**Background**

We are a start-up that insulates suspended timber floors from below, so that nobody has to lift the boards or crawl under the house. We need a tethered four-wheel rover that sprays two-part foam onto the underside of the floor while its operator drives it from outside. The first units must reach installers soon; we plan 40 a year.

**Goals**

- Enter level through a 550 x 450 mm hatch, and weigh at most 25 kg, for one person to lift.
- Carry its belly at least 80 mm above the ground over rubble, and pass under pipes 230 mm up. These need not hold at once; it is enough to change between houses.
- Drive at 0.2 m/s or more, turn on the spot, and tow 5 m of umbilical.
- Spray floors up to 800 mm above the ground, aiming from level to straight overhead and 50° to each side.
- Map the void all round within 15 s of stopping, and show the operator the way ahead and behind.
- Let an installer change a failed wheel drive on site in 10 minutes.

**Constraints**

- Supply: 48 V DC, 480 W at most.
- The umbilical weighs 3.5 kg/m. It holds two heated chemical hoses (17 mm across, 80 bar), a 10 mm air hose, power and network cables, and a strain rope.
- The rope may pull with 1470 N when a stuck rover is hauled out. The chemical hoses may pull with 300 N.
- Dust, damp soil and drifting foam; air up to 40 °C.
- The operator's stop button must cut all drive power even if one switch has failed. Spraying must stop when air or power is lost.
- Build cost: about £15,000 each. Tooling before the first sale: £15,000 at most.

# The design

## What the void asks for

Fully loaded, the rover weighs 22 kg, or 216 N. On rubble two wheels may carry it all, so I size each leg for 108 N, plus a side force of 0.8 x 108 = 86 N in a skid turn. Hauling adds 1470 N at the tail. Drifting foam will foul every outside surface, so the electronics need a closed bay and the scanner needs a renewable cover.

## Tall over rubble, low under pipes

The turret stands 157 mm above the belly. That figure, the hatch and the mass limit settle the layout.

| Choice | Alternative, at the brief's limits | Chosen |
|---|---|---|
| Ride height | Fixed: 80 + 157 = 237 mm, over 230. Motor-driven: four more 0.83 kg gearmotors make 25.3 kg | Arms set by hand |
| Turning | Wheels steered on the spot sweep 145 mm each, leaving 450 - 290 = 160 mm for body and steering drives | Skid steering |
| Gun | On the deck it stands 75 mm higher: 250 mm even when level | Open bay at the front |
| Mapping | A 3D scanner spends more of the cost aim | 2D scanner in a turning turret |

Each 90 mm arm has four settings, 17° apart, which put the belly at 94, 72, 46 or 19 mm. In the lowest, the raised gun reaches 206 mm.

## One screw per leg

A stainless spigot, 34 mm across, enters a bronze socket in the side plate. Two unequal pins, 5 and 4 mm, enter one of four pairs of holes, so the leg fits only one way round.

An M8 screw clamps the joint. At 6 Nm it gives 6 / (0.2 x 0.008) = 3.75 kN. The 56 mm flange therefore tips only at 3.75 kN x 28 mm = 105 Nm. The worst driving load about the rover's long axis is 108 N x 66 mm + 86 N x 131.5 mm = 18.4 Nm.

Undoing the screw jacks the leg's pins out of their holes. Spring contacts carry power and data across the joint, and the wheel's driver board sits in the arm, so the whole leg leaves without a plug to undo.

## Wheels that keep load off the gearbox

The tyre is 145 mm across. If two wheels must lift the rover up a vertical edge, each needs 108 N x 0.0725 m = 7.8 Nm. A flat 60 W motor gives 0.17 Nm x 100 x 0.7 = 12 Nm. At 3300 rpm the wheel turns at 33 rpm, or 0.25 m/s.

The rim runs on two 60 x 78 x 10 bearings round a fixed sleeve, with the tyre's mid-plane between them. The hub floats on four pins in the gearbox's flange, so the gearbox carries torque only.

## Aiming the gun without raising it

A sweep motor under the gun would add its 45 mm to the height: 206 + 45 = 251 mm when raised, and 220 mm even when level, only 10 mm under the pipes. So it stands beside the gun and drives a 4:1 toothed belt in a base 17.5 mm high. Elevation is direct, through a servo with a crossed roller bearing and a power-off brake, in a one-sided yoke.

| Axis | Need | Available |
|---|---|---|
| Elevation, 0 to 100° | Gun and 0.5 kg of foam and recoil, all taken at the nozzle: 1.94 kg x 9.81 x 0.096 m = 1.8 Nm | 0.1 x 64 x 0.8 = 5.1 Nm |
| Sweep, ±60° | The same mass 121 mm out on a 20° slope: 0.8 Nm, plus hose drag | 0.1 x 20 x 4 x 0.8 = 6.4 Nm |
| Turret, ±180° | Bearing and slip-ring friction | 0.1 x 3 x 4 x 0.87 = 1.0 Nm |

Sweep and turret share one slewing bearing design: two thin 45 x 55 x 6 bearings on a hollow post.

## The haul-out path

The eye sits in a bent 4 mm stainless bracket. Its pull acts 14 mm below the top plate's middle, so the bend carries 1470 x 14 = 20.6 Nm. If that spreads over 46 mm, the stress is 20,600 / (46 x 4² / 6) = 168 MPa, against a yield of about 205.

Four M4 screws take the pull into the rear bulkhead, about 370 N each before prying. The bulkhead, 8 mm thick, sees about 64 MPa. Its tenons bear on the ends of pockets in the side plates, so the joint to the plates needs no screws for the pull. The rope is laid with less slack than any hose or cable.

## Processes for forty a year

Moulds for the nose, tail and hood would use up the tooling money, so these are sintered. Only the tyre needs a mould.

| Pieces | Material | Process, and what it asks |
|---|---|---|
| Side plates, bulkheads, arms, gimbal base, yoke, cradle, turret base | 6061-T6 | Milled; pockets have cutter radii, and tenon pockets have relieved corners |
| Floor, lid, covers, motor plate | 5052-H32 | Laser-cut flat; holes drilled, then countersunk or tapped |
| Tail bracket | 304 | Laser-cut, bent twice; threads made after bending |
| Rims, hubs, sleeves, pulley | 6061-T6 | Turned; bearing seats bored from each end of the rim |
| Spigots, lock screws, slew posts | 303 | Turned |
| Arm sockets | Phosphor bronze | Turned, pressed in |
| Turret gear, pinion | 7075-T6, 303 | Turned, hobbed |
| Nose, tail, hood, guides | PA12 | Sintered; metal inserts or through-screws, with tapping screws only for lamp boards and cameras |
| Lamp lenses | Translucent resin | Printed to the skin's curves |
| Windows | PC | Milled from sheet, as a laser chars it; one bent hot |
| Lid gasket and loom seals, tyres | EPDM, natural rubber | Cut from sheet; compression moulded |

Gun, valves, motors, servos, bearings, cameras, scanner, computer and slip ring are bought.

## Chemicals outside, wires inside

Two DN3 hoses cross the deck outside the electronics bay, pass under the turret and hang in loops behind the gun. They snap into guides, so they can be changed with the turret in place. Wires leave the bay through grommets, a split seal and the turret's slip ring.

Fans would draw foam mist in, so the computer and power board shed heat through the floor. For an estimated 20 W over 0.39 x 0.196 m at 10 W/m²K, it runs 26 K above the air.

The stop loop controls two switches in series in the drive supply. Without current, the trigger valve vents the gun's cylinder, and a spring shuts the gun.

## Building and mending it

The gimbal, gun and boards go onto the open floor, and the front loom is laid there. Side plates and bulkheads form a frame that is lowered over them. Nose and tail slide on, then the lid follows with its finished turret. Hoses and legs come last. The hose anchor releases by one thumb screw, and each leg by its lock screw.

## Check against the brief

- **Hatch:** met, 500 x 400 mm without the umbilical, whose lines are coupled at the tail afterwards. **Mass:** met, 22 kg.
- **Belly:** met, 94 mm at the highest setting. The arms' feet beside it are only 33 mm up, so tall rubble must pass between them; the buyer has still to say whether that will do.
- **Pipes:** met, 206 mm at the lowest setting with the gun at its highest; to be checked again once the gun's hoses have wider loops.
- **Speed:** met, 0.25 m/s.
- **Turning and towing:** to be tested. Five metres of umbilical weigh 17.5 kg against the rover's 22 kg; grip is the limit, not torque. At equal friction the umbilical takes 80% of it, so what is left for slopes and turns must be worked out first.
- **Aim:** the drives reach 0 to 100° and ±60°, past the 90° and 50° asked, but this stays open until the gun's hoses can stand every aim. Foam quality at 800 mm is to be tested.
- **Mapping:** to be tested. One turn takes 10 s and covers the void from 26° below level upward, except a 44 mm circle straight above the turret and what the rover itself hides. The gun hides a strip ahead, which the depth camera in the nose has to fill. Front and rear cameras show the way; none looks straight up.
- **Wheel drive in 10 minutes:** to be tested.
- **Supply:** to be tested. Motor ratings total 330 W and electronics about 35 W, which leaves 115 W for losses.
- **80 bar:** missed by the gun's hoses, whose rating doesn't cover bends as tight as theirs; hoses and valves are rated for 250 bar, the gun for 240.
- **1470 N:** to be tested by a proof pull. The bracket's bend has little margin, and if one jammed wheel holds the whole pull, its leg's joint sees 1470 N x 66 mm = 97 Nm and tips at 105. Screw friction can vary the clamp force by more than that 8%, so the joint needs a wider flange or a proven higher preload. Also to be worked out are the index pins, which the same pull loads with up to 1470 N x 131.5 mm = 193 Nm about the pivot, and the bracket's bend under a rope that rises to the hatch, which strains it more.
- **300 N:** met; two 6 mm dowels take it at 5 MPa in shear and about 42 MPa in bending, against a yield of about 205.
- **Heat, dirt, stop and gun shut-off:** to be tested.
- **Cost:** not costed, nor is the tyre's mould against the £15,000 for tooling; both need quotes before release. Hand-set arms, the 2D scanner and sintered shells serve it.

The weak spot is the gun's hoses. At the corners of its range they bend to an estimated 20 mm radius, too tight for endless flexing, and they rub on the turntable. They wear a spiral guard and are replaced as wearing parts, but one that bursts first can spray hot chemicals over an installer beside the rover. Their loops must be made wider and led clear of turntable and tyres, so that no aim bends them below the hose maker's smallest radius for moving hoses; this may cost height under the pipes. Still to be worked out are that radius, the length of each loop and where its ends are held, for every aim from corner to corner.

The model below still has the tight loops, and it can't be released until they are changed.

design.py (build123d, millimetres) builds the pieces and their assembly, and ends with product, the parts list, where each made piece names the folder of its shop programs. Its other words: bodies: what moves as one, the first standing still; joins: how the copies of a body hold; joints: a tree, each at 0 in the pose drawn; stops: copies that meet at the end of a range; couples: gears, screws, belts and cables; followers: pushed along until they touch; rolls: how it runs on the floor; cables: drawn only; order: each copy with the way it comes from, and how far; show: about six seconds of the product at work; along: threaded on before the wire is fixed; yearly: how many are made in a year; spec: the ratings, loads, sizes and flows of such a product; drives: what moves each axis; tools: tool points with their payload; harnesses: wires and cables with their ends, holds and runs, cut to length. Part 1 of 4:

FILE: design.py
"""Tethered four-wheel rover that sprays insulation under floors. The nose points to -x; its left side is -y."""

from collections import defaultdict, namedtuple
from functools import cache
from math import acos, asin, cos, degrees, pi, radians, sin, tan

from build123d import *
from build123d.topology import SkipClean


# ---------------------------------------------------------------- body
NOSE_X, TAIL_X, SIDE_Y, BELLY_Z, DECK_Z = -229, 271, 100, 94, 172
EDGE_R, CORNER_R, SEAM_X, SEAM = 10, 5, 172, 0.2
EDGE_BREAK = 0.3  # milled on the open edges of floor and side plates, which are too long to tumble
BROW, SNOUT, CHIN, KEEL_FRONT = (-213, 168.5), (NOSE_X, 146), (NOSE_X, 118), (-205, BELLY_Z)
TRANSOM, KEEL_REAR = (TAIL_X, 140), (186, BELLY_Z)
PROFILE = [KEEL_FRONT, KEEL_REAR, TRANSOM, (TAIL_X, DECK_Z), (6 - SEAM_X, DECK_Z), BROW, SNOUT, CHIN]
SHELL_T, LENS_T, FLOOR_T, LID_T, GASKET_T, SQUEEZE = 4, 2.5, 3, 4, 1, 0.2
FLOOR_Z, LID_Z = BELLY_Z + FLOOR_T, DECK_Z - LID_T
LEDGE_Z = LID_Z - GASKET_T + SQUEEZE
INNER_Y, BAY_Y, LID_Y, FLOOR_Y, POCKET_Y = 80, 88, 90, 98, 95
FRONT_WALL, MID_WALL, REAR_WALL, WALL_T = (-170, -162), (18, 26), (152, 160), 8
BAY_X, POCKET_Z, MILL_R = (FRONT_WALL[1] + 2, MID_WALL[0] - 2), (110, 158), 5.5
TENON_Y, TENON_Z = {FRONT_WALL: 90, MID_WALL: POCKET_Y, REAR_WALL: POCKET_Y}, (POCKET_Z[0] + 0.1, POCKET_Z[1])
LID_X = (16, SEAM_X)
DOWEL_AT, BREATHER_AT = (22, 154), (106, 154)
DUCT_Y, DUCT_Z, LOOM_Z, GROMMET_D = (59, 77), 116, 104.3, 10
# Where a line leaves the electronics bay: wall, y, z, and the bore of its grommet
GROMMETS = {"sweep": (MID_WALL, -70, 126, 4), "wheels": (REAR_WALL, 58, 106, 5), "lamps": (REAR_WALL, -68, 128, 2.5), "camera": (REAR_WALL, -60, 143, 2.5),
            "network": (REAR_WALL, -30, 114, 4), "air": (REAR_WALL, 60, 146, 6), "power": (REAR_WALL, 34, 132, 6)}
DRAINS, DRAIN_D = [(-152, 25), (-40, -78), (6, 40), (-182, 30), (168, -45)], 6  # of gun bay, nose and tail
LANE_Y = sum(DUCT_Y) / 2
NOTCH_X, NOTCH_Y, BRACKET_T, BRACKET_Y, BRACKET_FEET = 225, 46, 4, 49, (141, 121)
TETHER_AT, EYE_AT, INLET_AT, EARTH_AT, NETWORK_AT = (24, 144), (-4, 152), (-30, 149), (41, 131), (-16, 133)  # y, z on the tail bracket
CAMERA_FRONT_AT, CAMERA_REAR_AT, DEPTH_SIZE, DEPTH_SUNK = (-55, 132), (-63, 153), (90, 25, 25), 6

# ---------------------------------------------------------------- height arms; z runs outward from the body's side
PIVOT_X, ARM_L, ARM_ANGLE, TYRE_R = 196, 90, 41, 72.5
PIVOT_Z = TYRE_R + ARM_L * sin(radians(ARM_ANGLE))
SETTINGS = (-10, 7, 24, ARM_ANGLE)  # degrees below level
MID_SETTING = sum(SETTINGS) / len(SETTINGS)
HEAD_R, FOOT_R, ARM_Z, ARM_RIM, ARM_COVER_T = 30, 39, (1, 22), 2, 2
COVER_Z = ARM_Z[1] - ARM_COVER_T
KNOB_D, KNOB_Z, GRIP, ARM_SCREW_Y = 23, (17.5, 23), (18, 9, 4), 21
TONGUE_R, INDEX_R, INDEX_OUT = 28, 23.5, 6
INDEX_PINS = {5: 1, 4: -1}  # diameter and side; being unequal, they let a leg in one way round only
SPIGOT_D, SPIGOT_BORE, SPIGOT_L, FLANGE_D, FLANGE_T, ORING_Z = 34, 30, 22, 56, 5, -15
SOCKET_D, SOCKET_DEPTH, SOCKET_L = 38, 24, 34
LOCK_D, LOCK_THREAD, LOCK_WASHER_T, LOCK_SEAL_D, LOCK_SEAL_Z, LOCK_CLIP = 8, (-22, -36), 2, 6.5, 10, (7, 14, 0.9)
TRACK_R, TRACK_PITCH, CARRIER_Z, WEB_Z, WELL_Z = 9.8, 2, -19, 9, 4
CONTACTS_X, CONTACTS_Y, CONTACTS_TOP, GLUE_GAP = (TRACK_R - 2 * TRACK_PITCH, TRACK_R + 2 * TRACK_PITCH), 1.5, CARRIER_Z + 6, 0.2
WASHER_T, SPIGOT_PLAY = 0.5, 0.1  # pressing the socket in closes it by 0.03
WIRE_WAY, WIRE_WAY_W, WIRE_WAY_Z = ((TRACK_R, 0), (20, -10)), 7, 12.5
LOCK_SEAT_Z, CLIP_Z, SPIGOT_R = KNOB_Z[0] - LOCK_WASHER_T, FLANGE_T - LOCK_CLIP[2] - 0.2, (SPIGOT_D - SPIGOT_PLAY) / 2
BOARD_T, DRIVER_SIZE, DRIVER_X, DRIVER_Z = 1.6, (68, 42), 69, 8
DRIVER_SCREWS = [(-15, -13.5), (29, 11), (29, -11)]
TRACK_SIZE, TRACK_RADII = (32, 9), [TRACK_R + (k - 1.5) * TRACK_PITCH for k in range(4)]
BUS = ("+48V_DRIVE", "GND", "CANH", "CANL")
TRACK_SCREWS, CARRIER_SCREWS = [(-10, 0), (0, -10)], [(1, 10.2), (1, -10.2)]

# ---------------------------------------------------------------- wheels, on the arm's z
TYRE_Z, TYRE_W, TREAD_PITCHES = 66, 68, 14
CAP_R, CAP_Z, CAP_SCREW_R, CAP_SCREWS = 50.5, (95, 98), 44.5, 5
SHOE_OUT, SHOE_IN, SHOE_GAP = 31, 16.7, 13
WHEEL_TURN = {-1: 197, 1: -41}  # where the horseshoe opens, front and rear
BEAD_R, RIM_R, BEAD_Z, BEAD_T, RIM_Z, RIM_NOSE_R = 48, 49.5, (40, 92), 4, 30, 41
WHEEL_BEARING, WHEEL_BEARING_Z, SEAL, SEAL_Z = (60, 78, 10), (36, 68), (70, 78, 5), 30.5  # 6812
SLEEVE_R, SLEEVE_Z, GEARBOX_D, GEARBOX_Z, MOTOR_D, MOTOR_Z = 37, (COVER_Z, 29.5, 84), 52, (35, 79), 43, 13
OUTPUT_Z, HUB_Z, DRIVE_PIN_R, DRIVE_PIN_IN = 84.5, 85, 9.5, 7.5  # the hub floats on four pins in the gearbox's flange
WHEEL_RATIO, MOTOR_THREAD, BEAD_ROOM, END_PLAY = 100, (42, 3), 3.2, 0.2
SLEEVE_SCREW_R, SLEEVE_SCREW_ANGLES = 32.5, (45, 70, 95, 120)

# ---------------------------------------------------------------- slewing bearing of gimbal and turret; z from the plate it stands on
SLEW_BEARING, SLEW_BEARING_Z, POST_H, POST_WEB, POST_PILOT = (45, 55, 6), (2, 8), 19.2, 6, 18  # 6709
RING_Z, CAP_ROOM, CAP_TOP, RING_SCREW_R = (0.7, 15), 19.7, 21.5, 33
SERVO_D, SERVO_L, SERVO_FLANGE, SERVO_PITCH, SERVO_PILOT, SERVO_SHAFT = 42, 45, 3, 34, 28, 8
SERVO_LEAD, MOTOR_LEAD = (28, -30), (-22, 9, MOTOR_Z + 3)  # angle and z; x, y, z

# ---------------------------------------------------------------- gun and gimbal
SWEEP_X, TRUNNION_X, TRUNNION_Z, BARREL_UP, GUN_BACK = -75, -100, 180, 36, 28
ELEVATION, ELEVATION_RANGE, SWEEP_RANGE, OVERRUN = 57, (0, 100), 60, 1.5
BELT_PITCH, PULLEY_TEETH, BELT_SPAN, BELT_WAY, BELT_Z, BELT_T = 5, (56, 14), 86, 225, (3, 12), 1.14  # HTD 360-5M-9
GROOVE, TAKE_UP = (4.4, 3.3), (-4, 2)  # the motor slides in to fit the belt, and out to tension it
PULLEY_R = [n * BELT_PITCH / (2 * pi) - BELT_T / 2 for n in PULLEY_TEETH]
BASE_R, BASE_BORE_R, BASE_H, NECK_H, NECK_X, NECK_Y, TABLE_LIP_Z = 54, PULLEY_R[0] + 2.3, 17.5, 13.5, 32, 41, 18
STOP_D, STOP_SLOT_W, SWEEP_STOP_R, ELEVATION_STOP_R = 4, 6, 49, 22
YOKE_Y, YOKE_R, YOKE_FOOT, STOP_SLOT_DEPTH = (17.5, 33, 39), 28, (-13, 9), 6.5
NOSE_D, OUTPUT_D, OUTPUT_PILOT, OUTPUT_SCREW_R, BRAKE_SERVO_L, SERVO_SOCKET = 32, 29, 10, 10.5, 35, (60, -13)
CRADLE_Y, CHEEK_R, CRADLE_Z = (-16.5, -10.5, 18), 15, -29
BARREL_R, NOZZLE_X, STUB_X, STUB_Z, GUN_STROKE = 20, 117, (14, 36), -47, 4
GUN_HEAD_X, GUN_HEAD_Y, GUN_HEAD_TOP, BLOCK_Y, HOSE_PORT = (54, 100), 14, 20, 34, (25, -13)
SIDE_BLOCK, BLOCK_PLUGS = [(54, -22), (72, -22), (88, -15), (92, 2), (72, 10), (54, 10)], [(86, -1.5), (60, 3.5)]
EAR_AT, PURGE_AT, TRIGGER_AT = [(84, 13), (95, -15)], (67, -26, 10), (22, -21, 4)
HOSE_D, HOSE_END_L, CAP_THREAD = 6, 42, (22, 4)
SADDLE_AT, SADDLE_R, CLAMP_DIP, CLAMP_LEAD, CLAMP_L, GUARD_D = (17, 150), 22.1, 10, 7, 7, 7.4
CLAMP_Y, CLAMP_SPLAY = 57, 30

# ---------------------------------------------------------------- turret
TURRET_X, TURRET_R, TURRET_FLAT, BAND_Z, HOOD_TOP, HOOD_EAVE = 65, 78.5, 68.5, (179, 185), 251, 241
HOOD_TAPER, HOOD_CHAMFER, HOOD_T = 2, 7, 3
FOREHEAD = [(-TURRET_FLAT, 203), (-49, 243), (-39, HOOD_TOP)]
SLOT_X, SLOT_Y, SLOT_W, SLOT_Z = -18, -22, 9, 202
LENS_LEDGE_X, LENS_LEDGE_Z = (-22, -11), (218, 237.5)
PANE_T, PANE_LAP, HOME_AT = 1, 2.5, (0, -RING_SCREW_R)
GEAR_MODULE, GEAR_TEETH, BACKLASH, TEETH_Z, GEAR_ROOM = 1, (80, 20), 0.08, 9, 125
GEAR_SPAN = GEAR_MODULE * sum(GEAR_TEETH) / 2
PLATFORM_Z = DECK_Z + CAP_TOP
LASER_X, LASER_Y, LASER_Z, LASER_BRACKET_T = 31, 34, 220, 2
HOOD_SCREWS = [(-31, 12), (-31, -12), (1, 58), (1, -58)]

# ---------------------------------------------------------------- lamps, hose anchor, electrics and air
LAMP_SIZE, LAMP_SCREW_X = (28, 10), 11
FRONT_LAMP, REAR_LAMP, TURRET_LAMP = (-192, 65, 160), (243, 81, 162), (-25, 54, 226)  # seats of the right-hand boards
VALVE_X, VALVE_Y, VALVE_Z, VALVE_BODY, LEVER_L = 201, 50, 181, (190, 216), 21
ANCHOR_X, ANCHOR_Y, ANCHOR_TOP, KNOB_X, ANCHOR_KNOB = (192, 224), 59, 197, 206, (38, 7)
GUIDE_X, GUIDE_H, CHANNEL_X = (112, 160), 4, (112, 124)
NUT_ROOM = (239, 65, 165)  # x, y, z to which the tail is sunk, for a spanner on the heated hoses' nuts
POWER_AT, POWER_SIZE, CONTROL_AT, CONTROL_SIZE, STANDOFF_H = (92, 21), (110, 58), (52, -44), (44, 60), 8
PAD_AT, PAD_SIZE = (10, -8.5), (60, 15)  # under the power board's switches and 5 V converter
RESISTOR_AT = (108, 70)
COMPUTER_AT, COMPUTER_SIZE, COMPUTER_TOP = (114, -50), (72, 56), 19
COMPUTER_PORTS = {"power": (-28, 22), "laser": (-28, 11), "depth": (-28, 0), "front": (-28, -11), "serial": (-28, -22), "rear": (8, -12), "network": (-8, 20)}
MANIFOLD_X, MANIFOLD_Y, MANIFOLD_Z = (MID_WALL[1], 44), (14, 79), (135, 164)
GALLERY_X, EXHAUST_Z, GALLERY_Z, PORT_Z, TRIGGER_Y, REGULATOR_Y, PURGE_Y = 35, 140, 149, 158, 24, 47, 70

FIT, PRESS = 0.025, 0.01  # on the radius: play of a shaft that slips or turns in its bore; interference of a bearing ring that turns
UNDERSIZE = 0.02  # of the stock reamers for pressed dowels
PX, NX, PY, NY, PZ, NZ = (1, 0, 0), (-1, 0, 0), (0, 1, 0), (0, -1, 0), (0, 0, 1), (0, 0, -1)
CUT, KEEP = Mode.SUBTRACT, Mode.INTERSECT
UPRIGHT = (Align.CENTER, Align.CENTER, Align.MIN)
BOTH = (-1, 1)


# ================================================================ features
def polar(r, angle, *z):
    return (r * cos(radians(angle)), r * sin(radians(angle)), *z)


def circle_of(r, count, z, first=0):
    return [polar(r, first + 360 * k / count, z) for k in range(count)]


def corners(length, width, z, centre=(0, 0)):
    return [(centre[0] + i * length / 2, centre[1] + j * width / 2, z) for i in BOTH for j in BOTH]


def level(points, z, dx=0):
    return [(p[0] + dx, p[1], z) for p in points]


def swung(points, angle):
    return [tuple(Vector(p).rotate(Axis.Z, angle)) for p in points]


def block(xs, ys, zs, mode=Mode.ADD):
    with Locations((min(xs), min(ys), min(zs))):
        Box(abs(xs[1] - xs[0]), abs(ys[1] - ys[0]), abs(zs[1] - zs[0]), align=Align.MIN, mode=mode)


def rod(d, length, points, along=PZ, mode=Mode.ADD):
    with Locations(*[Plane(p, z_dir=along) for p in points]):
        Cylinder(d / 2, length, align=UPRIGHT, mode=mode)


def cone(d0, d1, length, points, along=PZ, mode=Mode.ADD):
    with Locations(*[Plane(p, z_dir=along) for p in points]):
        Cone(d0 / 2, d1 / 2, length, align=UPRIGHT, mode=mode)


def disc(d, z0, z1, mode=Mode.ADD, at=(0, 0)):
    rod(d, z1 - z0, [(*at, z0)], PZ, mode)


def pad(sketch, z0, z1, mode=Mode.ADD):
    """A plan, extruded from z0 to z1."""
    extrude(Plane.XY.offset(z0) * sketch, z1 - z0, dir=PZ, mode=mode)


def across(sketch, y0, y1, mode=Mode.ADD):
    """A side view (x, z), extruded from y0 to y1."""
    extrude(Plane.XZ.offset(-min(y0, y1)) * sketch, abs(y1 - y0), dir=PY, mode=mode)


def lengthwise(sketch, x0, x1, mode=Mode.ADD):
    """A cross-section (y, z), extruded from x0 to x1."""
    extrude(Plane.YZ.offset(x0) * sketch, x1 - x0, dir=PX, mode=mode)


def outline(points):
    """A closed figure; a third number rounds that corner."""
    if sum(a[0] * b[1] - b[0] * a[1] for a, b in zip(points, [*points[1:], points[0]])) < 0:
        points = points[::-1]
    with BuildSketch() as figure:
        Polygon(*[p[:2] for p in points], align=None)
        for p in points:
            if len(p) == 3:
                fillet(figure.vertices().sort_by_distance((*p[:2], 0))[0], p[2])
    return figure.sketch


def shrunk(points, by):
    """A figure, given anticlockwise, with every side moved inward."""
    moved = []
    for before, p, after in zip([points[-1], *points], points, [*points[1:], points[0]]):
        u, v = (Vector(before[:2]) - Vector(p[:2])).normalized(), (Vector(after[:2]) - Vector(p[:2])).normalized()
        corner = Vector(p[:2]) + (u + v) * (by / v.cross(u).Z)
        moved.append((corner.X, corner.Y, *(r - by for r in p[2:])))
    return outline(moved)


def oblong(xs, ys, r):
    return outline([(xs[0], ys[0], r), (xs[1], ys[0], r), (xs[1], ys[1], r), (xs[0], ys[1], r)])


def hexagon(flats):
    with BuildSketch() as figure:
        RegularPolygon(flats / 2, 6, major_radius=False)
    return figure.sketch


def pear(r0, r1, span):
    """Two circles on the x axis and the tangents between them."""
    angle = 90 + degrees(asin((r1 - r0) / span))
    (x0, y0), (x1, y1) = polar(r0, angle), polar(r1, angle)
    with BuildSketch() as figure:
        with BuildLine():
            ThreePointArc((x0, y0), (-r0, 0), (x0, -y0))
            Line((x0, -y0), (span + x1, -y1))
            ThreePointArc((span + x1, -y1), (span + r1, 0), (span + x1, y1))
            Line((span + x1, y1), (x0, y0))
        make_face()
    return figure.sketch


def stop_slot(r, first, last, open_inward=False):
    """The arc in which a stop pin runs; its ends lie just beyond these angles."""
    beyond = OVERRUN - degrees((STOP_SLOT_W - STOP_D) / 2 / r)
    arc = Edge.make_three_point_arc(*[polar(r, a) for a in (first - beyond, (first + last) / 2, last + beyond)])
    with BuildSketch() as figure:
        if open_inward:
            make_face([arc, Edge.make_line(arc @ 1, (0, 0)), Edge.make_line((0, 0), arc @ 0)])
            offset(amount=STOP_SLOT_W / 2)
        else:
            SlotArc(arc, STOP_SLOT_W)
    return figure.sketch


def turned(profile, mode=Mode.ADD):
    """A half section (r, z), revolved about z."""
    revolve(Plane.XZ * outline(profile), Axis.Z, mode=mode)


def gear_outline(teeth):
    """Involute spur teeth, 20 degrees, one centred on +x."""
    pitch_r = GEAR_MODULE * teeth / 2
    base, root, tip = pitch_r * cos(radians(20)), pitch_r - 1.25 * GEAR_MODULE, pitch_r + GEAR_MODULE
    involute = lambda r: tan(acos(base / r)) - acos(base / r)
    half = lambda r: degrees((pi * GEAR_MODULE / 2 - BACKLASH) / (2 * pitch_r) + involute(pitch_r) - involute(max(r, base)))
    flank = (max(root, base), pitch_r, tip)
    edges = []
    for k in range(teeth):
        a = 360 * k / teeth
        for way in BOTH:
            edges.append(Edge.make_three_point_arc(*[polar(r, a + way * half(r)) for r in flank]))
            if base > root:
                edges.append(Edge.make_line(polar(root, a + way * half(root)), polar(base, a + way * half(base))))
        edges.append(Edge.make_three_point_arc(*[polar(tip, a + f * half(tip)) for f in (-1, 0, 1)]))
        edges.append(Edge.make_line(polar(root, a + half(root)), polar(root, a + 360 / teeth - half(root))))
    return Face(Wire(edges))


# ================================================================ holes
Holes = namedtuple("Holes", "points along d depth tap sink counterbore ream blind", defaults=(None, 0, None, False, False))
PITCH = {2: 0.4, 2.5: 0.45, 3: 0.5, 4: 0.7, 5: 0.8, 6: 1, 8: 1.25, 10: 1}
CLEARANCE = {2: 2.2, 2.5: 2.7, 3: 3.4, 4: 4.5, 5: 5.5, 6: 6.6, 8: 9}
SINK = 2.24  # ISO 10642 head, in screw diameters


def plain(points, along, d, depth, **more):
    return Holes(points, along, d, depth, **more)


def clear(points, along, size, depth, sunk=False, counterbore=0):
    return Holes(points, along, CLEARANCE[size], depth, sink=SINK * size * sunk, counterbore=(2 * size + 0.5, counterbore) if counterbore else None)


def tapped(points, along, size, length, through=False):
    return Holes(points, along, size - PITCH[size], length + (0 if through else 2.5 * PITCH[size]), tap=(size, length), blind=not through)


def hole_section(h):
    """From the mouth down: countersink, counterbore or thread, the drilled hole, and the drill's point."""
    r = h.d / 2
    wide, deep = h.tap or h.counterbore or (0, 0)
    mouth = [(h.sink / 2, 0), (r, h.sink / 2 - r)] if h.sink else [(wide / 2, 0), (wide / 2, deep), (r, deep)] if wide else [(r, 0)]
    if deep >= h.depth:
        return [(0, 0), *mouth[:2], (0, deep)]
    return [(0, 0), *mouth, (r, h.depth), (0, h.depth + h.blind * r * tan(radians(31)))]


def drill(piece):
    for h in HOLES[piece].values():
        with BuildPart() as hole:
            turned(hole_section(h))
        with Locations(*[Plane(p, z_dir=h.along) for p in h.points]):
            add(hole.part, mode=CUT)


def board_corners(size, z, centre=(0, 0)):
    return corners(size[0] - 8, size[1] - 8, z, centre)


def post_screws(z, x=0):
    return level(circle_of(15, 4, 0, 45), z, x)


def ring_screws(z):
    return circle_of(RING_SCREW_R, 4, z, 75)


def cap_screws(z):
    return circle_of(CAP_SCREW_R, CAP_SCREWS, z, 180 / CAP_SCREWS)


def sleeve_screws(z, x=0):
    return level([polar(SLEEVE_SCREW_R, s * a) for s in BOTH for a in SLEEVE_SCREW_ANGLES], z, x)


def servo_screws(z, centre=(0, 0)):
    return corners(SERVO_PITCH, SERVO_PITCH, z, centre)


def output_screws(z):
    return [polar(OUTPUT_SCREW_R, 45 * k, z) for k in range(5)]


def valve_ports(x, z):
    return [(x, y, z) for y in (TRIGGER_Y, PURGE_Y)]


def on_wall(x, spots):
    return [(x, y, z) for y, z in spots]


def pairs(y, heights):
    return [(s * y, z) for s in BOTH for z in heights]


# Screw patterns
FLOOR_SCREW_Y, FLOOR_SCREW_X = 92, (-160, -100, -40, 20, 90, 160)
LID_SCREW_Y, LID_SCREW_X, REAR_TOP_Y = 84.5, (32, 89, 146), 27
SHELL_SCREW, TAB_SCREW_Y, TAB_SCREW_X = (184, 86), 25, {-1: -196, 1: 179}
BRACKET_SCREWS = pairs(13, [149]) + pairs(39, [149])
MANIFOLD_SCREWS, MOUNT_SCREWS, CLAMP_SCREWS = [(37, PORT_Z), (57, PORT_Z)], pairs(8, [150]), pairs(8, [148])
SWEEP_MOTOR = polar(BELT_SPAN, BELT_WAY)
BASE_SCREWS = [polar(50, a) for a in (-95, 95, 180)] + [(BELT_SPAN, s * 24) for s in BOTH]
PLATE_SCREWS = [(x, s * y) for x, y in ((52, 35.5), (70, 32)) for s in BOTH]
YOKE_SCREWS, YOKE_PINS = [(-6, 23.5), (3, 33)], [(4, 22.5), (-5, 31)]
YOKE_X, YOKE_H = TRUNNION_X - SWEEP_X, TRUNNION_Z - FLOOR_Z - CAP_TOP
STUB_SCREWS = [(20, 0), (31, 0)]
DUCT_SCREWS = [(-118, 83), (6, 83)]
GUARD_SCREWS, GUIDE_SCREWS = [polar(49, s * a) for a in (35, 152) for s in BOTH], [(136, 8), (136, -8)]
LASER_FEET = [(LASER_X + s * 8, LASER_Y + 12) for s in BOTH]
LASER_SCREWS = [(LASER_X + s * 15, LASER_Z + s * 15) for s in BOTH]
ANCHOR_PINS = [(KNOB_X, s * 26) for s in BOTH]
VALVE_SCREW_X = 210
COMPUTER_FEET = (60, 44)


def side_plate_holes(s):
    inward = (0, -s, 0)
    index = lambda w: [(e * (PIVOT_X - w * x), s * SIDE_Y, PIVOT_Z - w * z) for e in BOTH for x, z in (polar(INDEX_R, a) for a in SETTINGS)]
    return {
        "sockets": plain([(e * PIVOT_X, s * SIDE_Y, PIVOT_Z) for e in BOTH], inward, SOCKET_D, SIDE_Y - INNER_Y, ream=True),
        **{f"index {d}": plain(index(w), inward, d + 0.1, INDEX_OUT + 1.5, sink=d + 0.7, blind=True) for d, w in INDEX_PINS.items()},
        "dowel": plain([(DOWEL_AT[0], s * SIDE_Y, DOWEL_AT[1])], inward, 3 - UNDERSIZE, SIDE_Y - POCKET_Y, ream=True),
        "breather": plain([(BREATHER_AT[0], s * SIDE_Y, BREATHER_AT[1])], inward, 3, SIDE_Y - POCKET_Y),
        "floor": tapped([(x, s * FLOOR_SCREW_Y, FLOOR_Z) for x in FLOOR_SCREW_X], PZ, 3, 8),
        "lid": tapped([(x, s * LID_SCREW_Y, LEDGE_Z) for x in LID_SCREW_X], NZ, 3, 6),
        "shells": tapped([(e * SHELL_SCREW[0], s * SHELL_SCREW[1], PIVOT_Z + TONGUE_R) for e in BOTH], NZ, 3, 7),
        "tenons": clear([(sum(wall) / 2, s * LID_SCREW_Y, LEDGE_Z) for wall in TENON_Y], NZ, 3, LEDGE_Z - POCKET_Z[1], True),
    }


def bulkhead_holes(wall, floor_y):
    grommets = [(wall[0], y, z) for at, y, z, _ in GROMMETS.values() if at == wall]
    return {
        "tenons": tapped([(sum(wall) / 2, s * LID_SCREW_Y, TENON_Z[1]) for s in BOTH], NZ, 3, 12),
        "floor": tapped([(sum(wall) / 2, s * floor_y, FLOOR_Z) for s in BOTH], PZ, 3, 8),
        **({"grommets": plain(grommets, PX, GROMMET_D, WALL_T)} if grommets else {}),
    }


HOLES = {
    "Left side plate": side_plate_holes(-1),
    "Right side plate": side_plate_holes(1),
    "Floor": {
        "sides": clear([(x, s * FLOOR_SCREW_Y, BELLY_Z) for s in BOTH for x in FLOOR_SCREW_X], PZ, 3, FLOOR_T, True),
        "shells": clear([(x, s * TAB_SCREW_Y, BELLY_Z) for x in TAB_SCREW_X.values() for s in BOTH], PZ, 3, FLOOR_T, True),
        "pilot": plain([(SWEEP_X, 0, BELLY_Z)], PZ, POST_PILOT + 0.2, FLOOR_T),
        "post": clear(post_screws(BELLY_Z, SWEEP_X), PZ, 4, FLOOR_T, True),
        "base": clear(level(swung(BASE_SCREWS, BELT_WAY), BELLY_Z, SWEEP_X), PZ, 3, FLOOR_T, True),
        "duct": clear(level(DUCT_SCREWS, BELLY_Z), PZ, 3, FLOOR_T, True),
        "computer": clear(corners(*COMPUTER_FEET, BELLY_Z, COMPUTER_AT), PZ, 3, FLOOR_T, True),
        "standoffs": plain(board_corners(POWER_SIZE, BELLY_Z, POWER_AT) + board_corners(CONTROL_SIZE, BELLY_Z, CONTROL_AT), PZ, 4.2, FLOOR_T),
        "resistor": tapped([(*RESISTOR_AT, FLOOR_Z)], NZ, 3, FLOOR_T, through=True),
        "drains": plain(level(DRAINS, BELLY_Z), PZ, DRAIN_D, FLOOR_T),
    },
    "Front bulkhead": {**bulkhead_holes(FRONT_WALL, 30), "mount": clear(on_wall(FRONT_WALL[1], MOUNT_SCREWS), NX, 3, WALL_T, True)},
    "Mid bulkhead": {
        **bulkhead_holes(MID_WALL, 30),
        "manifold": clear(on_wall(MID_WALL[0], MANIFOLD_SCREWS), PX, 4, WALL_T),
        "ports": plain(valve_ports(MID_WALL[0], PORT_Z) + valve_ports(MID_WALL[0], EXHAUST_Z), PX, 10, WALL_T),
        "clamp": tapped(on_wall(MID_WALL[0], CLAMP_SCREWS), PX, 3, WALL_T, through=True),
        **{f"dowel {s}": plain([(DOWEL_AT[0], s * (POCKET_Y - SEAM), DOWEL_AT[1])], (0, -s, 0), 3, 5, ream=True, blind=True) for s in BOTH},
    },
    "Rear bulkhead": {
        **bulkhead_holes(REAR_WALL, 75),
        "bracket": clear(on_wall(REAR_WALL[0], BRACKET_SCREWS), PX, 4, WALL_T),
        "lid": tapped([(sum(REAR_WALL) / 2, s * REAR_TOP_Y, LEDGE_Z) for s in BOTH], NZ, 3, 7),
    },
    "Tail bracket": {
        "wall": tapped(on_wall(REAR_WALL[1], BRACKET_SCREWS), PX, 4, BRACKET_T, through=True),
        "nut": plain([(KNOB_X, 0, LID_Z)], NZ, 8.7, BRACKET_T),
        "pins": plain(level(ANCHOR_PINS, LID_Z), NZ, 6.3, BRACKET_T),
        "tether": plain(on_wall(NOTCH_X, [TETHER_AT]), NX, 17.3, BRACKET_T),
        "eye": clear(on_wall(NOTCH_X, [EYE_AT]), NX, 8, BRACKET_T),
        "air": plain(on_wall(NOTCH_X, [INLET_AT]), NX, 12.5, BRACKET_T),
        "network": plain(on_wall(NOTCH_X, [NETWORK_AT]), NX, 8.3, BRACKET_T),
        "earth": tapped(on_wall(NOTCH_X - BRACKET_T, [EARTH_AT]), PX, 4, BRACKET_T, through=True),
    },
    **{name: {
        "top": clear([(e * SHELL_SCREW[0], s * SHELL_SCREW[1], DECK_Z) for s in BOTH], NZ, 3, 13, counterbore=5),
        "tab": plain([(TAB_SCREW_X[e], s * TAB_SCREW_Y, FLOOR_Z) for s in BOTH], PZ, 4, 7),
    } for name, e in (("Nose shell", -1), ("Tail shell", 1))},
    "Arm": {
        "lead-in": plain([(0, 0, LOCK_SEAT_Z)], NZ, 5, 3, sink=LOCK_D + 1, blind=True),
        "lock": plain([(0, 0, FLANGE_T)], PZ, LOCK_D + 0.1, LOCK_SEAT_Z - FLANGE_T),
        **{f"pin {d}": plain([(w * INDEX_R, 0, FLANGE_T)], PZ, d - UNDERSIZE, COVER_Z - FLANGE_T, ream=True) for d, w in INDEX_PINS.items()},
        "spigot": clear([(0, s * ARM_SCREW_Y, COVER_Z) for s in BOTH], NZ, 3, COVER_Z - FLANGE_T),
        "carrier": tapped(level(CARRIER_SCREWS, FLANGE_T), PZ, 2.5, 5),
        "driver": tapped(level(DRIVER_SCREWS, DRIVER_Z, DRIVER_X), NZ, 2.5, 4.2),
        "sleeve": clear(sleeve_screws(ARM_Z[0], ARM_L), PZ, 3, COVER_Z - ARM_Z[0], counterbore=4),
    },
    "Arm cover": {"screws": clear([(0, s * ARM_SCREW_Y, ARM_Z[1]) for s in BOTH], NZ, 3, ARM_COVER_T, True)},
    "Spigot": {
        "screws": tapped([(0, s * ARM_SCREW_Y, FLANGE_T) for s in BOTH], NZ, 3, FLANGE_T, through=True),
        **{f"pin {d}": plain([(w * INDEX_R, 0, FLANGE_T)], NZ, d + 0.1, FLANGE_T) for d, w in INDEX_PINS.items()},
    },
    "Arm socket": {
        "lock": tapped([(0, 0, -SOCKET_DEPTH)], NZ, LOCK_D, SOCKET_L - SOCKET_DEPTH, through=True),
        "wires": plain([(0, TRACK_R + 1.5, -SOCKET_L)], PZ, 10.5, SOCKET_L - SOCKET_DEPTH),
        "board": tapped(level(TRACK_SCREWS, -SOCKET_DEPTH), NZ, 2, 5.5),
    },
    "Contact carrier": {"screws": clear(level(CARRIER_SCREWS, CARRIER_Z), PZ, 2.5, FLANGE_T - CARRIER_Z, counterbore=18)},
    "Track board": {"screws": clear(level(TRACK_SCREWS, BOARD_T), NZ, 2, BOARD_T)},
    "Driver board": {"screws": clear(level(DRIVER_SCREWS, BOARD_T), NZ, 2.5, BOARD_T)},
    "Power board": {"screws": plain(board_corners(POWER_SIZE, BOARD_T), NZ, 3.2, BOARD_T)},
    "Control board": {"screws": plain(board_corners(CONTROL_SIZE, BOARD_T), NZ, 3.2, BOARD_T)},
    "Lamp board": {"screws": plain([(s * LAMP_SCREW_X, 0, BOARD_T) for s in BOTH], NZ, 2.4, BOARD_T)},
    "Motor sleeve": {
        "arm": tapped(sleeve_screws(SLEEVE_Z[0]), PZ, 3, 6),
        "gearbox": clear(circle_of(21.5, 4, SLEEVE_Z[2], 45), NZ, 3, SLEEVE_Z[2] - GEARBOX_Z[1], True),
    },
    "Wheel gearbox": {"sleeve": tapped(circle_of(21.5, 4, GEARBOX_Z[1], 45), NZ, 3, 8)},
    "Gearbox output": {"pins": plain(circle_of(DRIVE_PIN_R, 4, OUTPUT_Z, 45), NZ, 5 - UNDERSIZE, DRIVE_PIN_IN)},
    "Hub": {"pins": plain(circle_of(DRIVE_PIN_R, 4, HUB_Z, 45), PZ, 5.1, 6.3, sink=6, blind=True), "rim": clear(cap_screws(CAP_Z[0]), NZ, 3, CAP_Z[0] - BEAD_Z[1])},
    "Rim": {"outer": tapped(cap_screws(BEAD_Z[1]), NZ, 3, 8), "inner": tapped(cap_screws(BEAD_Z[0]), PZ, 3, 8)},
    "Wheel cover": {"screws": clear(cap_screws(CAP_Z[1]), NZ, 3, CAP_Z[1] - CAP_Z[0], True)},
    "Bead ring": {"screws": clear(cap_screws(BEAD_Z[0] - 2), PZ, 3, 2)},
    "Slew post": {"plate": tapped(post_screws(0), PZ, 4, POST_WEB, through=True), "slip ring": tapped([(s * 11.5, 0, 0) for s in BOTH], PZ, 2.5, POST_WEB, through=True)},
    "Slip ring": {"screws": clear([(s * 11.5, 0, POST_WEB + 2) for s in BOTH], NZ, 2.5, 2)},
    "Sweep pulley": {"cap": tapped(ring_screws(RING_Z[1]), NZ, 4, 9)},
    "Turret gear": {"cap": tapped(circle_of(RING_SCREW_R, 4, RING_Z[1], 45), NZ, 4, 9), "magnet": plain([(*HOME_AT, RING_Z[0])], PZ, 6.1, 3, blind=True)},
    "Turret pinion": {"set screw": tapped([(8, 0, 12)], NX, 3, 4.5, through=True)},
    "Motor pulley": {"set screw": tapped([(PULLEY_R[1], 0, 7.5)], NX, 4, PULLEY_R[1] - 3.5, through=True)},
    "Turntable": {
        "pulley": clear(ring_screws(CAP_TOP), NZ, 4, CAP_TOP - RING_Z[1], True),
        "yoke": clear(level(YOKE_SCREWS, RING_Z[1], YOKE_X), PZ, 5, CAP_TOP - RING_Z[1], True),
        "pins": plain(level(YOKE_PINS, CAP_TOP, YOKE_X), NZ, 3.1, CAP_TOP - RING_Z[1]),
        "stop": plain([polar(SWEEP_STOP_R, BELT_WAY - 180, CAP_TOP)], NZ, STOP_D - UNDERSIZE, CAP_TOP - TABLE_LIP_Z, ream=True),
    },
    "Gimbal base": {"floor": tapped(level(BASE_SCREWS, 0), PZ, 3, 8), "plate": tapped(level(PLATE_SCREWS, NECK_H), NZ, 3, 8.5)},
    "Motor plate": {
        "pilot": plain([(BELT_SPAN, 0, BASE_H)], NZ, SERVO_PILOT + 0.2, BASE_H - NECK_H),
        "servo": tapped(swung(servo_screws(BASE_H, SWEEP_MOTOR), -BELT_WAY), NZ, 3, BASE_H - NECK_H, through=True),
    },
    "Yoke": {
        "nose": plain([(0, YOKE_Y[0], 0)], PY, NOSE_D, YOKE_Y[2] - YOKE_Y[0], ream=True),
        "servo": tapped([(x, YOKE_Y[2], z) for x, z, _ in servo_screws(0)], NY, 3, YOKE_Y[2] - YOKE_Y[1] + 1.5),
        "table": tapped(level(YOKE_SCREWS, -YOKE_H), PZ, 5, 11),
        "pins": plain(level(YOKE_PINS, -YOKE_H), PZ, 3 - UNDERSIZE, 6, ream=True, blind=True),
    },
    "Cradle": {
        "pilot": plain([(0, CRADLE_Y[0], 0)], PY, OUTPUT_PILOT, CRADLE_Y[1] - CRADLE_Y[0], ream=True),
        "output": clear([(x, CRADLE_Y[1], z) for x, z, _ in output_screws(0)], NY, 3, CRADLE_Y[1] - CRADLE_Y[0], True),
        "stop": plain([(0, CRADLE_Y[0], -ELEVATION_STOP_R)], PY, STOP_D - UNDERSIZE, 9.5, ream=True, blind=True),
        "gun": clear(level(STUB_SCREWS, CRADLE_Z, -GUN_BACK), PZ, 5, STUB_Z + BARREL_UP - CRADLE_Z)._replace(counterbore=(9.5, 8)),
    },
    "Elevation servo output": {"cradle": tapped(circle_of(OUTPUT_SCREW_R, 8, YOKE_Y[2] + CRADLE_Y[0]), NZ, 3, 5)},
    "Brake resistor": {"screw": clear([(0, 0, 5)], NZ, 3, 5)},
    "Gun body": {"cradle": tapped(level(STUB_SCREWS, STUB_Z), PZ, 5, 12), "trigger": tapped([TRIGGER_AT], PY, 5, 4, through=True)},
    "Gun head": {
        "hoses": tapped([(GUN_HEAD_X[0], s * HOSE_PORT[0], HOSE_PORT[1]) for s in BOTH], PX, 10, 7, through=True),
        "purge": tapped([PURGE_AT], NZ, 5, 5, through=True),
        **{f"ears {s}": tapped([(x, s * (GUN_HEAD_Y + 5), z) for x, z in EAR_AT], (0, -s, 0), 4, 12) for s in BOTH},
    },
    "Servo": {"screws": clear(servo_screws(-SERVO_FLANGE), PZ, 3, SERVO_FLANGE)},
    "Turret base": {
        "gear": clear(circle_of(RING_SCREW_R, 4, PLATFORM_Z, 45), NZ, 4, CAP_TOP - RING_Z[1], True),
        "hood": tapped(level(HOOD_SCREWS, PLATFORM_Z), NZ, 4, CAP_TOP - RING_Z[1], through=True),
        "laser": tapped(level(LASER_FEET, PLATFORM_Z), NZ, 3, CAP_TOP - RING_Z[1], through=True),
    },
    "Turret hood": {"screws": clear(level(HOOD_SCREWS, HOOD_TOP), NZ, 4, HOOD_TOP - PLATFORM_Z, counterbore=8.5)},
    "Laser bracket": {
        "feet": clear(level(LASER_FEET, PLATFORM_Z + LASER_BRACKET_T), NZ, 3, LASER_BRACKET_T),
        "laser": clear([(x, LASER_Y + LASER_BRACKET_T, z) for x, z in LASER_SCREWS], NY, 3, LASER_BRACKET_T),
    },
    "Laser scanner": {"bracket": tapped([(x, LASER_Y, z) for x, z in LASER_SCREWS], NY, 3, 7)},
    "Depth camera": {"mount": tapped([(s * 22.5, 0, -DEPTH_SUNK - DEPTH_SIZE[2]) for s in BOTH], PZ, 3, 5)},
    "Camera": {"screws": plain([(s * 10.2, 0, -2) for s in BOTH], NZ, 2.4, 1.5)},
    "Computer": {"floor": tapped(corners(*COMPUTER_FEET, 0), PZ, 3, 6, through=True)},
    "Air manifold": {
        "wall": tapped(on_wall(MANIFOLD_X[0], MANIFOLD_SCREWS), PX, 4, 10),
        "outlets": tapped(valve_ports(MANIFOLD_X[0], PORT_Z) + valve_ports(MANIFOLD_X[0], EXHAUST_Z), PX, 5, 6),
        "gallery": tapped([(GALLERY_X, MANIFOLD_Y[0], GALLERY_Z)], PY, 5, 6)._replace(depth=REGULATOR_Y - MANIFOLD_Y[0]),
        "gallery end": tapped([(GALLERY_X, MANIFOLD_Y[1], GALLERY_Z)], NY, 5, 7)._replace(depth=MANIFOLD_Y[1] - REGULATOR_Y),
        "inlet": tapped([(MANIFOLD_X[1], REGULATOR_Y, GALLERY_Z)], NX, 5, 6)._replace(depth=MANIFOLD_X[1] - GALLERY_X),
        "feeds": plain(valve_ports(MANIFOLD_X[1], GALLERY_Z), NX, 2.5, MANIFOLD_X[1] - GALLERY_X, blind=True),
        "returns": plain(valve_ports(MANIFOLD_X[1], PORT_Z), NX, 2.5, 11, blind=True),
        "exhausts": plain(valve_ports(MANIFOLD_X[1], EXHAUST_Z), NX, 2.5, 11, blind=True),
        "valves": tapped(on_wall(MANIFOLD_X[1], [(y + s * 5.5, PORT_Z) for y in (TRIGGER_Y, PURGE_Y) for s in BOTH]), NX, 2.5, 6),
    },
    "Air valve": {"screws": clear([(15, s * 5.5, PORT_Z) for s in BOTH], NX, 2.5, 15)},
    "Hose clamp": {"screws": clear(on_wall(MID_WALL[0] - 4, CLAMP_SCREWS), PX, 3, 4)},
    "Cable duct": {"inserts": plain(level(DUCT_SCREWS, FLOOR_Z), PZ, 4, 7)},
    "Gear guard": {"screws": clear(level(GUARD_SCREWS, 2.5), NZ, 3, 2.5)},
    "Hose guide": {"screws": clear(level(GUIDE_SCREWS, GUIDE_H), NZ, 3, GUIDE_H, True)},
    "Hose anchor": {
        "knob": clear([(KNOB_X, 0, ANCHOR_TOP)], NZ, 6, ANCHOR_TOP - DECK_Z),
        "pins": plain(level(ANCHOR_PINS, DECK_Z), PZ, 6 - UNDERSIZE, 13, ream=True, blind=True),
        "valves": clear([(VALVE_SCREW_X, s * VALVE_Y, ANCHOR_TOP) for s in BOTH], NZ, 4, ANCHOR_TOP - VALVE_Z - 9, True),
    },
    "Ball valve": {
        "anchor": tapped([(VALVE_SCREW_X - VALVE_X, 0, 9)], NZ, 4, 3.5, through=True),
        "anchor below": tapped([(VALVE_SCREW_X - VALVE_X, 0, -9)], PZ, 4, 3.5, through=True),
        "outlet": tapped([(VALVE_BODY[0] - VALVE_X, 0, 0)], PX, 10, 6.5, through=True),
    },
}
HOLES["Floor"]["walls"] = clear(level([p for wall in ("Front", "Mid", "Rear") for p in HOLES[f"{wall} bulkhead"]["floor"].points], BELLY_Z), PZ, 3, FLOOR_T, True)
LID_SCREWS = [p[:2] for piece in ("Left side plate", "Right side plate", "Rear bulkhead") for p in HOLES[piece]["lid"].points]
HOLES["Lid gasket"] = {"screws": clear(level(LID_SCREWS, LID_Z), NZ, 3, GASKET_T)}
HOLES["Lid"] = {
    "rim": clear(level(LID_SCREWS, DECK_Z), NZ, 3, LID_T, True),
    "pilot": plain([(TURRET_X, 0, LID_Z)], PZ, POST_PILOT + 0.2, LID_T),
    "post": clear(post_screws(LID_Z, TURRET_X), PZ, 4, LID_T, True),
    "servo pilot": plain([(TURRET_X + GEAR_SPAN, 0, LID_Z)], PZ, SERVO_PILOT + 0.1, LID_T),
    "servo": tapped(servo_screws(LID_Z, (TURRET_X + GEAR_SPAN, 0)), PZ, 3, LID_T, through=True),
    "guard": tapped(level(GUARD_SCREWS, DECK_Z, TURRET_X), NZ, 3, LID_T, through=True),
    "home": tapped(level([HOME_AT], LID_Z, TURRET_X), PZ, 5, LID_T, through=True),
    "guides": tapped([(x, s * VALVE_Y + y, DECK_Z) for s in BOTH for x, y in GUIDE_SCREWS], NZ, 3, LID_T, through=True),
}

# ================================================================ half sections (r, z) of the turned pieces
# The bearings' outer rings turn, and are pressed in; their inner rings slide on (g6).
WHEEL_SEAT_R, HUB_SEAT_R, SLIDE = WHEEL_BEARING[1] / 2 - PRESS, WHEEL_BEARING[1] / 2 + 0.5, 0.01
RIM_LAND_Z, SEAT_END_Z = (WHEEL_BEARING_Z[0] + WHEEL_BEARING[2], WHEEL_BEARING_Z[1]), WHEEL_BEARING_Z[1] + WHEEL_BEARING[2]
JOURNAL_R, WHEEL_CLIP_Z = WHEEL_BEARING[0] / 2 - SLIDE, SEAT_END_Z + END_PLAY
POST_R, SLEW_SEAT_R, SLEW_CLIP_Z, SLEW_LIP_R = SLEW_BEARING[0] / 2 - SLIDE, SLEW_BEARING[1] / 2 - PRESS, SLEW_BEARING_Z[1] + SLEW_BEARING[2], 26.2
LOCK_R = LOCK_D / 2


def slew_ring(outer_r, top_of_teeth, hub_r, lead_in=0):
    edge = [(outer_r, top_of_teeth - lead_in)] + [(outer_r - lead_in, top_of_teeth)] * bool(lead_in)
    return [(SLEW_LIP_R, RING_Z[0]), (outer_r, RING_Z[0]), *edge, (hub_r, top_of_teeth), (hub_r, RING_Z[1]), (SLEW_SEAT_R + 0.4, RING_Z[1]),
            (SLEW_SEAT_R, RING_Z[1] - 0.4), (SLEW_SEAT_R, SLEW_BEARING_Z[0]), (SLEW_LIP_R, SLEW_BEARING_Z[0])]


def groove(r, root_r, z, width):
    return [(r, z), (root_r, z), (root_r, z + width), (r, z + width)]


SECTION = {
    "Rim": [(WHEEL_SEAT_R + 0.4, RIM_Z), (RIM_NOSE_R - 0.5, RIM_Z), (RIM_NOSE_R, RIM_Z + 0.5), (RIM_NOSE_R, BEAD_Z[0]), (BEAD_R, BEAD_Z[0]), (BEAD_R, BEAD_Z[0] + BEAD_ROOM),
            (RIM_R, BEAD_Z[0] + BEAD_ROOM), (RIM_R, BEAD_Z[1] - BEAD_ROOM), (BEAD_R, BEAD_Z[1] - BEAD_ROOM), (BEAD_R, BEAD_Z[1]), (HUB_SEAT_R + 0.5, BEAD_Z[1]),
            (HUB_SEAT_R, BEAD_Z[1] - 0.5), (HUB_SEAT_R, SEAT_END_Z + 1), (WHEEL_SEAT_R, SEAT_END_Z), (WHEEL_SEAT_R, RIM_LAND_Z[1]), (37, RIM_LAND_Z[1]),
            (37, RIM_LAND_Z[0]), (WHEEL_SEAT_R, RIM_LAND_Z[0]), (WHEEL_SEAT_R, RIM_Z + 0.4)],
    "Hub": [(0, HUB_Z), (HUB_SEAT_R - FIT - 0.5, HUB_Z), (HUB_SEAT_R - FIT, HUB_Z + 0.5), (HUB_SEAT_R - FIT, BEAD_Z[1]), (CAP_R, BEAD_Z[1]), (CAP_R, CAP_Z[0]), (0, CAP_Z[0])],
    "Motor sleeve": [(GEARBOX_D / 2 + 0.7, SLEEVE_Z[0]), (SLEEVE_R - FIT - 0.4, SLEEVE_Z[0]), (SLEEVE_R - FIT, SLEEVE_Z[0] + 0.4), (SLEEVE_R - FIT, SLEEVE_Z[1]), (SEAL[0] / 2, SLEEVE_Z[1]),
                     (SEAL[0] / 2, WHEEL_BEARING_Z[0] - 2.5), (SEAL[0] / 2 - 0.8, WHEEL_BEARING_Z[0] - 1), (32, WHEEL_BEARING_Z[0] - 1), (32, WHEEL_BEARING_Z[0]), (JOURNAL_R, WHEEL_BEARING_Z[0]),
                     *groove(JOURNAL_R, 28.5, WHEEL_CLIP_Z - 0.15, 2.15),  # DIN 471, 60 x 2
                     (JOURNAL_R, SLEEVE_Z[2] - 0.6), (JOURNAL_R - 0.6, SLEEVE_Z[2]), (16, SLEEVE_Z[2]), (16, GEARBOX_Z[1]), (GEARBOX_D / 2 + 0.2, GEARBOX_Z[1]), (GEARBOX_D / 2 + 0.2, SLEEVE_Z[0] + 0.5)],
    "Spigot": [(SPIGOT_BORE / 2, -SPIGOT_L), (SPIGOT_R - 0.6, -SPIGOT_L), (SPIGOT_R, 1 - SPIGOT_L), (SPIGOT_R, ORING_Z - 0.75),
               (SPIGOT_D / 2 - 0.8, ORING_Z - 0.75), (SPIGOT_D / 2 - 0.8, ORING_Z + 0.75), (SPIGOT_R, ORING_Z + 0.75),  # O-ring 32.4 x 1
               (SPIGOT_R, 0), (FLANGE_D / 2 - FIT, 0), (FLANGE_D / 2 - FIT, FLANGE_T - 0.5), (FLANGE_D / 2 - FIT - 0.5, FLANGE_T), (SPIGOT_BORE / 2, FLANGE_T)],
    "Arm socket": [(0, -SOCKET_L), (20.5, -SOCKET_L), (20.5, INNER_Y - SIDE_Y), (SOCKET_D / 2 - 0.3, INNER_Y - SIDE_Y), (SOCKET_D / 2 - 0.3, INNER_Y - SIDE_Y + 1.5), (SOCKET_D / 2 + 0.025, INNER_Y - SIDE_Y + 1.5),
                   (SOCKET_D / 2 + 0.025, -1.2), (SOCKET_D / 2 - 0.4, -0.2), (SPIGOT_D / 2 + 0.6, -0.2), (SPIGOT_D / 2, -1.5), (SPIGOT_D / 2, -SOCKET_DEPTH), (0, -SOCKET_DEPTH)],
    "Lock screw": [(0, LOCK_THREAD[1]), (LOCK_R - 0.9, LOCK_THREAD[1]), (LOCK_R, LOCK_THREAD[1] + 0.9), *groove(LOCK_R, 3.15, LOCK_THREAD[0], 3),
                   *groove(LOCK_R, LOCK_CLIP[0] / 2, CLIP_Z, LOCK_CLIP[2] + 0.05), *groove(LOCK_R, LOCK_SEAL_D / 2, LOCK_SEAL_Z - 0.75, 1.5),  # DIN 6799, 7; O-ring 6.5 x 1
                   (LOCK_R, KNOB_Z[0]), (KNOB_D / 2, KNOB_Z[0]), (KNOB_D / 2, KNOB_Z[1] - 0.8), (KNOB_D / 2 - 0.8, KNOB_Z[1]), (GRIP[0] / 2 + 0.5, KNOB_Z[1]), (GRIP[0] / 2 + 0.5, KNOB_Z[1] + GRIP[2]), (0, KNOB_Z[1] + GRIP[2])],

    "Slew post": [(6.5, -2.5), (POST_PILOT / 2 - 0.5, -2.5), (POST_PILOT / 2, -2), (POST_PILOT / 2, 0), (POST_R + 1.3, 0), (POST_R + 1.3, SLEW_BEARING_Z[0]), (POST_R, SLEW_BEARING_Z[0]),
                  *groove(POST_R, 21.75, SLEW_CLIP_Z, 1.6),  # snap ring SW 45
                  (POST_R, POST_H - 0.4), (POST_R - 0.4, POST_H), (18.5, POST_H), (18.5, POST_WEB), (6.5, POST_WEB)],
    "Sweep pulley": slew_ring(PULLEY_R[0], BELT_Z[1] + 2, 39, lead_in=1.5),
    "Turret gear": slew_ring(GEAR_MODULE * (GEAR_TEETH[0] / 2 + 1), TEETH_Z, 38),
    "Turret pinion": [(SERVO_SHAFT / 2, 0.5), (GEAR_MODULE * (GEAR_TEETH[1] / 2 + 1), 0.5), (GEAR_MODULE * (GEAR_TEETH[1] / 2 + 1), TEETH_Z + 0.5), (8, TEETH_Z + 0.5), (8, 14.5), (SERVO_SHAFT / 2, 14.5)],
    "Turntable": [(0, CAP_ROOM), (SLEW_LIP_R, CAP_ROOM), (SLEW_LIP_R, SLEW_CLIP_Z), (SLEW_SEAT_R - FIT, SLEW_CLIP_Z), (SLEW_SEAT_R - FIT, RING_Z[1]), (BASE_BORE_R - 0.8, RING_Z[1]),
                  (BASE_BORE_R - 0.8, TABLE_LIP_Z), (BASE_R + 0.5, TABLE_LIP_Z), (BASE_R + 0.5, CAP_TOP - 2), (BASE_R - 1.5, CAP_TOP), (0, CAP_TOP)],
}


def round_piece(piece):
    with BuildPart() as part:
        turned(SECTION[piece])
        if piece in HOLES:
            drill(piece)
    return part.part


def mirrored(shape):
    with BuildPart() as part:
        add(shape)
        mirror(about=Plane.XZ, mode=Mode.REPLACE)
    return part.part


# ================================================================ body
@cache
def hull(inset=0):
    """The body's skin, or what lies this far inside it."""
    half, r = SIDE_Y - inset, EDGE_R - inset
    with BuildPart() as part:
        across(shrunk(PROFILE, inset), -half, half)
        upper = [e for e in part.edges() if e.center().Z > BROW[1] - inset - 1 and abs(e.center().Y) > half - 1]
        fillet(upper, r)
        pad(oblong((NOSE_X + inset, TAIL_X - inset), (-half, half), CORNER_R - inset), BELLY_Z, DECK_Z, KEEP)
    return part.part


def plate_zone(gap=0):
    """The side plate's share of the side view: the middle, and a tongue round each arm's pivot."""
    end, top = PIVOT_X + TONGUE_R + gap, PIVOT_Z + TONGUE_R
    half = [(end, BELLY_Z - 5), (end, top, TONGUE_R), (SEAM_X + gap, top, MILL_R), (SEAM_X + gap, DECK_Z + 5)]
    return outline(half + [(-p[0], *p[1:]) for p in half[::-1]])


def mortise(x, far_x):
    """A pocket whose end at x is relieved at both corners, so that a bulkhead's square tenon bears on it"""
    with BuildSketch() as figure:
        add(outline([(x, POCKET_Z[0]), (far_x, POCKET_Z[0], MILL_R), (far_x, POCKET_Z[1], MILL_R), (x, POCKET_Z[1])]))
        with Locations((x, POCKET_Z[0] + MILL_R), (x, POCKET_Z[1] - MILL_R)):
            Circle(MILL_R)
    return figure.sketch


def side_plate(piece, s):
    with BuildPart() as part:
        lengthwise(outline([(s * INNER_Y, BELLY_Z), (s * SIDE_Y, BELLY_Z), (s * SIDE_Y, DECK_Z, EDGE_R), (s * INNER_Y, DECK_Z)]), NOSE_X, TAIL_X)
        for view in (outline(PROFILE), plate_zone()):
            across(view, -SIDE_Y, SIDE_Y, KEEP)
        block(BAY_X, (0, s * BAY_Y), (BELLY_Z, DECK_Z), CUT)  # gun bay
        block((NOSE_X, TAIL_X), (0, s * FLOOR_Y), (BELLY_Z, FLOOR_Z), CUT)  # floor's rebate
        block((NOSE_X, TAIL_X), (0, s * LID_Y), (LEDGE_Z, DECK_Z), CUT)  # lid's ledge
        across(mortise(FRONT_WALL[0], FRONT_WALL[1] + 10), 0, s * TENON_Y[FRONT_WALL], CUT)
        across(mortise(REAR_WALL[1], MID_WALL[0] - 8), 0, s * POCKET_Y, CUT)
        drill(piece)
    return part.part


def make_left_side_plate():
    return side_plate("Left side plate", -1)


def make_right_side_plate():
    return side_plate("Right side plate", 1)


def make_floor():
    with BuildPart() as part:
        pad(oblong((KEEL_FRONT[0], KEEL_REAR[0]), (SEAM - FLOOR_Y, FLOOR_Y - SEAM), 2), BELLY_Z, FLOOR_Z)
        drill("Floor")
    return part.part


def make_lid():
    with BuildPart() as part:
        pad(oblong(LID_X, (SEAM - LID_Y, LID_Y - SEAM), 2), LID_Z, DECK_Z)
        drill("Lid")
    return part.part


def make_lid_gasket():
    with BuildPart() as part:
        pad(oblong((MID_WALL[0], REAR_WALL[1]), (0.5 - LID_Y, LID_Y - 0.5), 2), LID_Z - GASKET_T, LID_Z)
        pad(oblong((MID_WALL[1], REAR_WALL[0]), (-INNER_Y, INNER_Y), 2), LID_Z - GASKET_T, LID_Z, CUT)
        drill("Lid gasket")
    return part.part


def bulkhead(piece, wall, arched=True):
    """Its tenons stand in the side plates' pockets. The gun bay's walls have the cable duct's arch at their right foot."""
    arch = [(DUCT_Y[0], FLOOR_Z), (DUCT_Y[0], DUCT_Z, MILL_R), (DUCT_Y[1], DUCT_Z, MILL_R), (DUCT_Y[1], FLOOR_Z)]
    tip, (low, high) = TENON_Y[wall] - SEAM, TENON_Z
    half = [(INNER_Y, FLOOR_Z), (INNER_Y, low), (tip, low), (tip, high), (INNER_Y, high), (INNER_Y, LEDGE_Z)]
    with BuildPart() as part:
        lengthwise(outline(arch * arched + half + [(-y, z) for y, z in half[::-1]]), *wall)
        drill(piece)
    return part.part


def make_front_bulkhead():
    return bulkhead("Front bulkhead", FRONT_WALL)


def make_mid_bulkhead():
    return bulkhead("Mid bulkhead", MID_WALL)


def make_rear_bulkhead():
    """Its tenons pass the umbilical's pull to the ends of the pockets."""
    return bulkhead("Rear bulkhead", REAR_WALL, arched=False)


def make_tail_bracket():
    x0, x1, t = REAR_WALL[1], NOTCH_X, BRACKET_T
    front, rear = BRACKET_FEET
    with BuildPart() as part:
        across(outline([(x0, front), (x0 + t, front), (x0 + t, LID_Z - t, t), (x1 - t, LID_Z - t, t), (x1 - t, rear), (x1, rear), (x1, LID_Z, 2 * t), (x0, LID_Z, 2 * t)]), -BRACKET_Y, BRACKET_Y)
        drill("Tail bracket")
    return part.part


# A lamp: the side view of its lens, where the lens ends toward the middle, and the pocket (x, z) behind it.
Lamp = namedtuple("Lamp", "view inboard pocket seat faces")
LAMPS = {
    "front": Lamp([(NOSE_X - 5, 152.5), (-194, 152.5), (-187, DECK_Z + 3), (NOSE_X - 5, DECK_Z + 3)], 49, ((NOSE_X - 5, FRONT_LAMP[0]), (154, DECK_Z + 3)), FRONT_LAMP, NX),
    "rear": Lamp([(221, 155, 2.5), (TAIL_X + 5, 155), (TAIL_X + 5, 170), (229, 170)], 79.5, ((228, TAIL_X + 5), (156.5, 167.5)), REAR_LAMP, PY),
    "turret": Lamp([(-80, 217), (-23, 217, 2), (-13, 236, 2), (-80, 236)], 37, ((-80, TURRET_LAMP[0]), (218.5, 234.5)), TURRET_LAMP, NX),
}


def lamp_seat(name, s):
    (x, y, z), faces = LAMPS[name].seat, LAMPS[name].faces
    return Plane((x, s * y, z), x_dir=(-s, 0, 0) if faces == PY else NY, z_dir=(0, s, 0) if faces == PY else faces)


def lens_body(name, s, skin, gap=0):
    lamp = LAMPS[name]
    with BuildPart() as part:
        across(shrunk(lamp.view, gap), s * (lamp.inboard + gap), s * (SIDE_Y + 5))
        add(skin(LENS_T), mode=CUT)
        if name == "rear":
            block((SEAM_X, TAIL_X - LENS_T), (0, s * (93.5 + gap)), (BELLY_Z, DECK_Z), CUT)
    return part.part
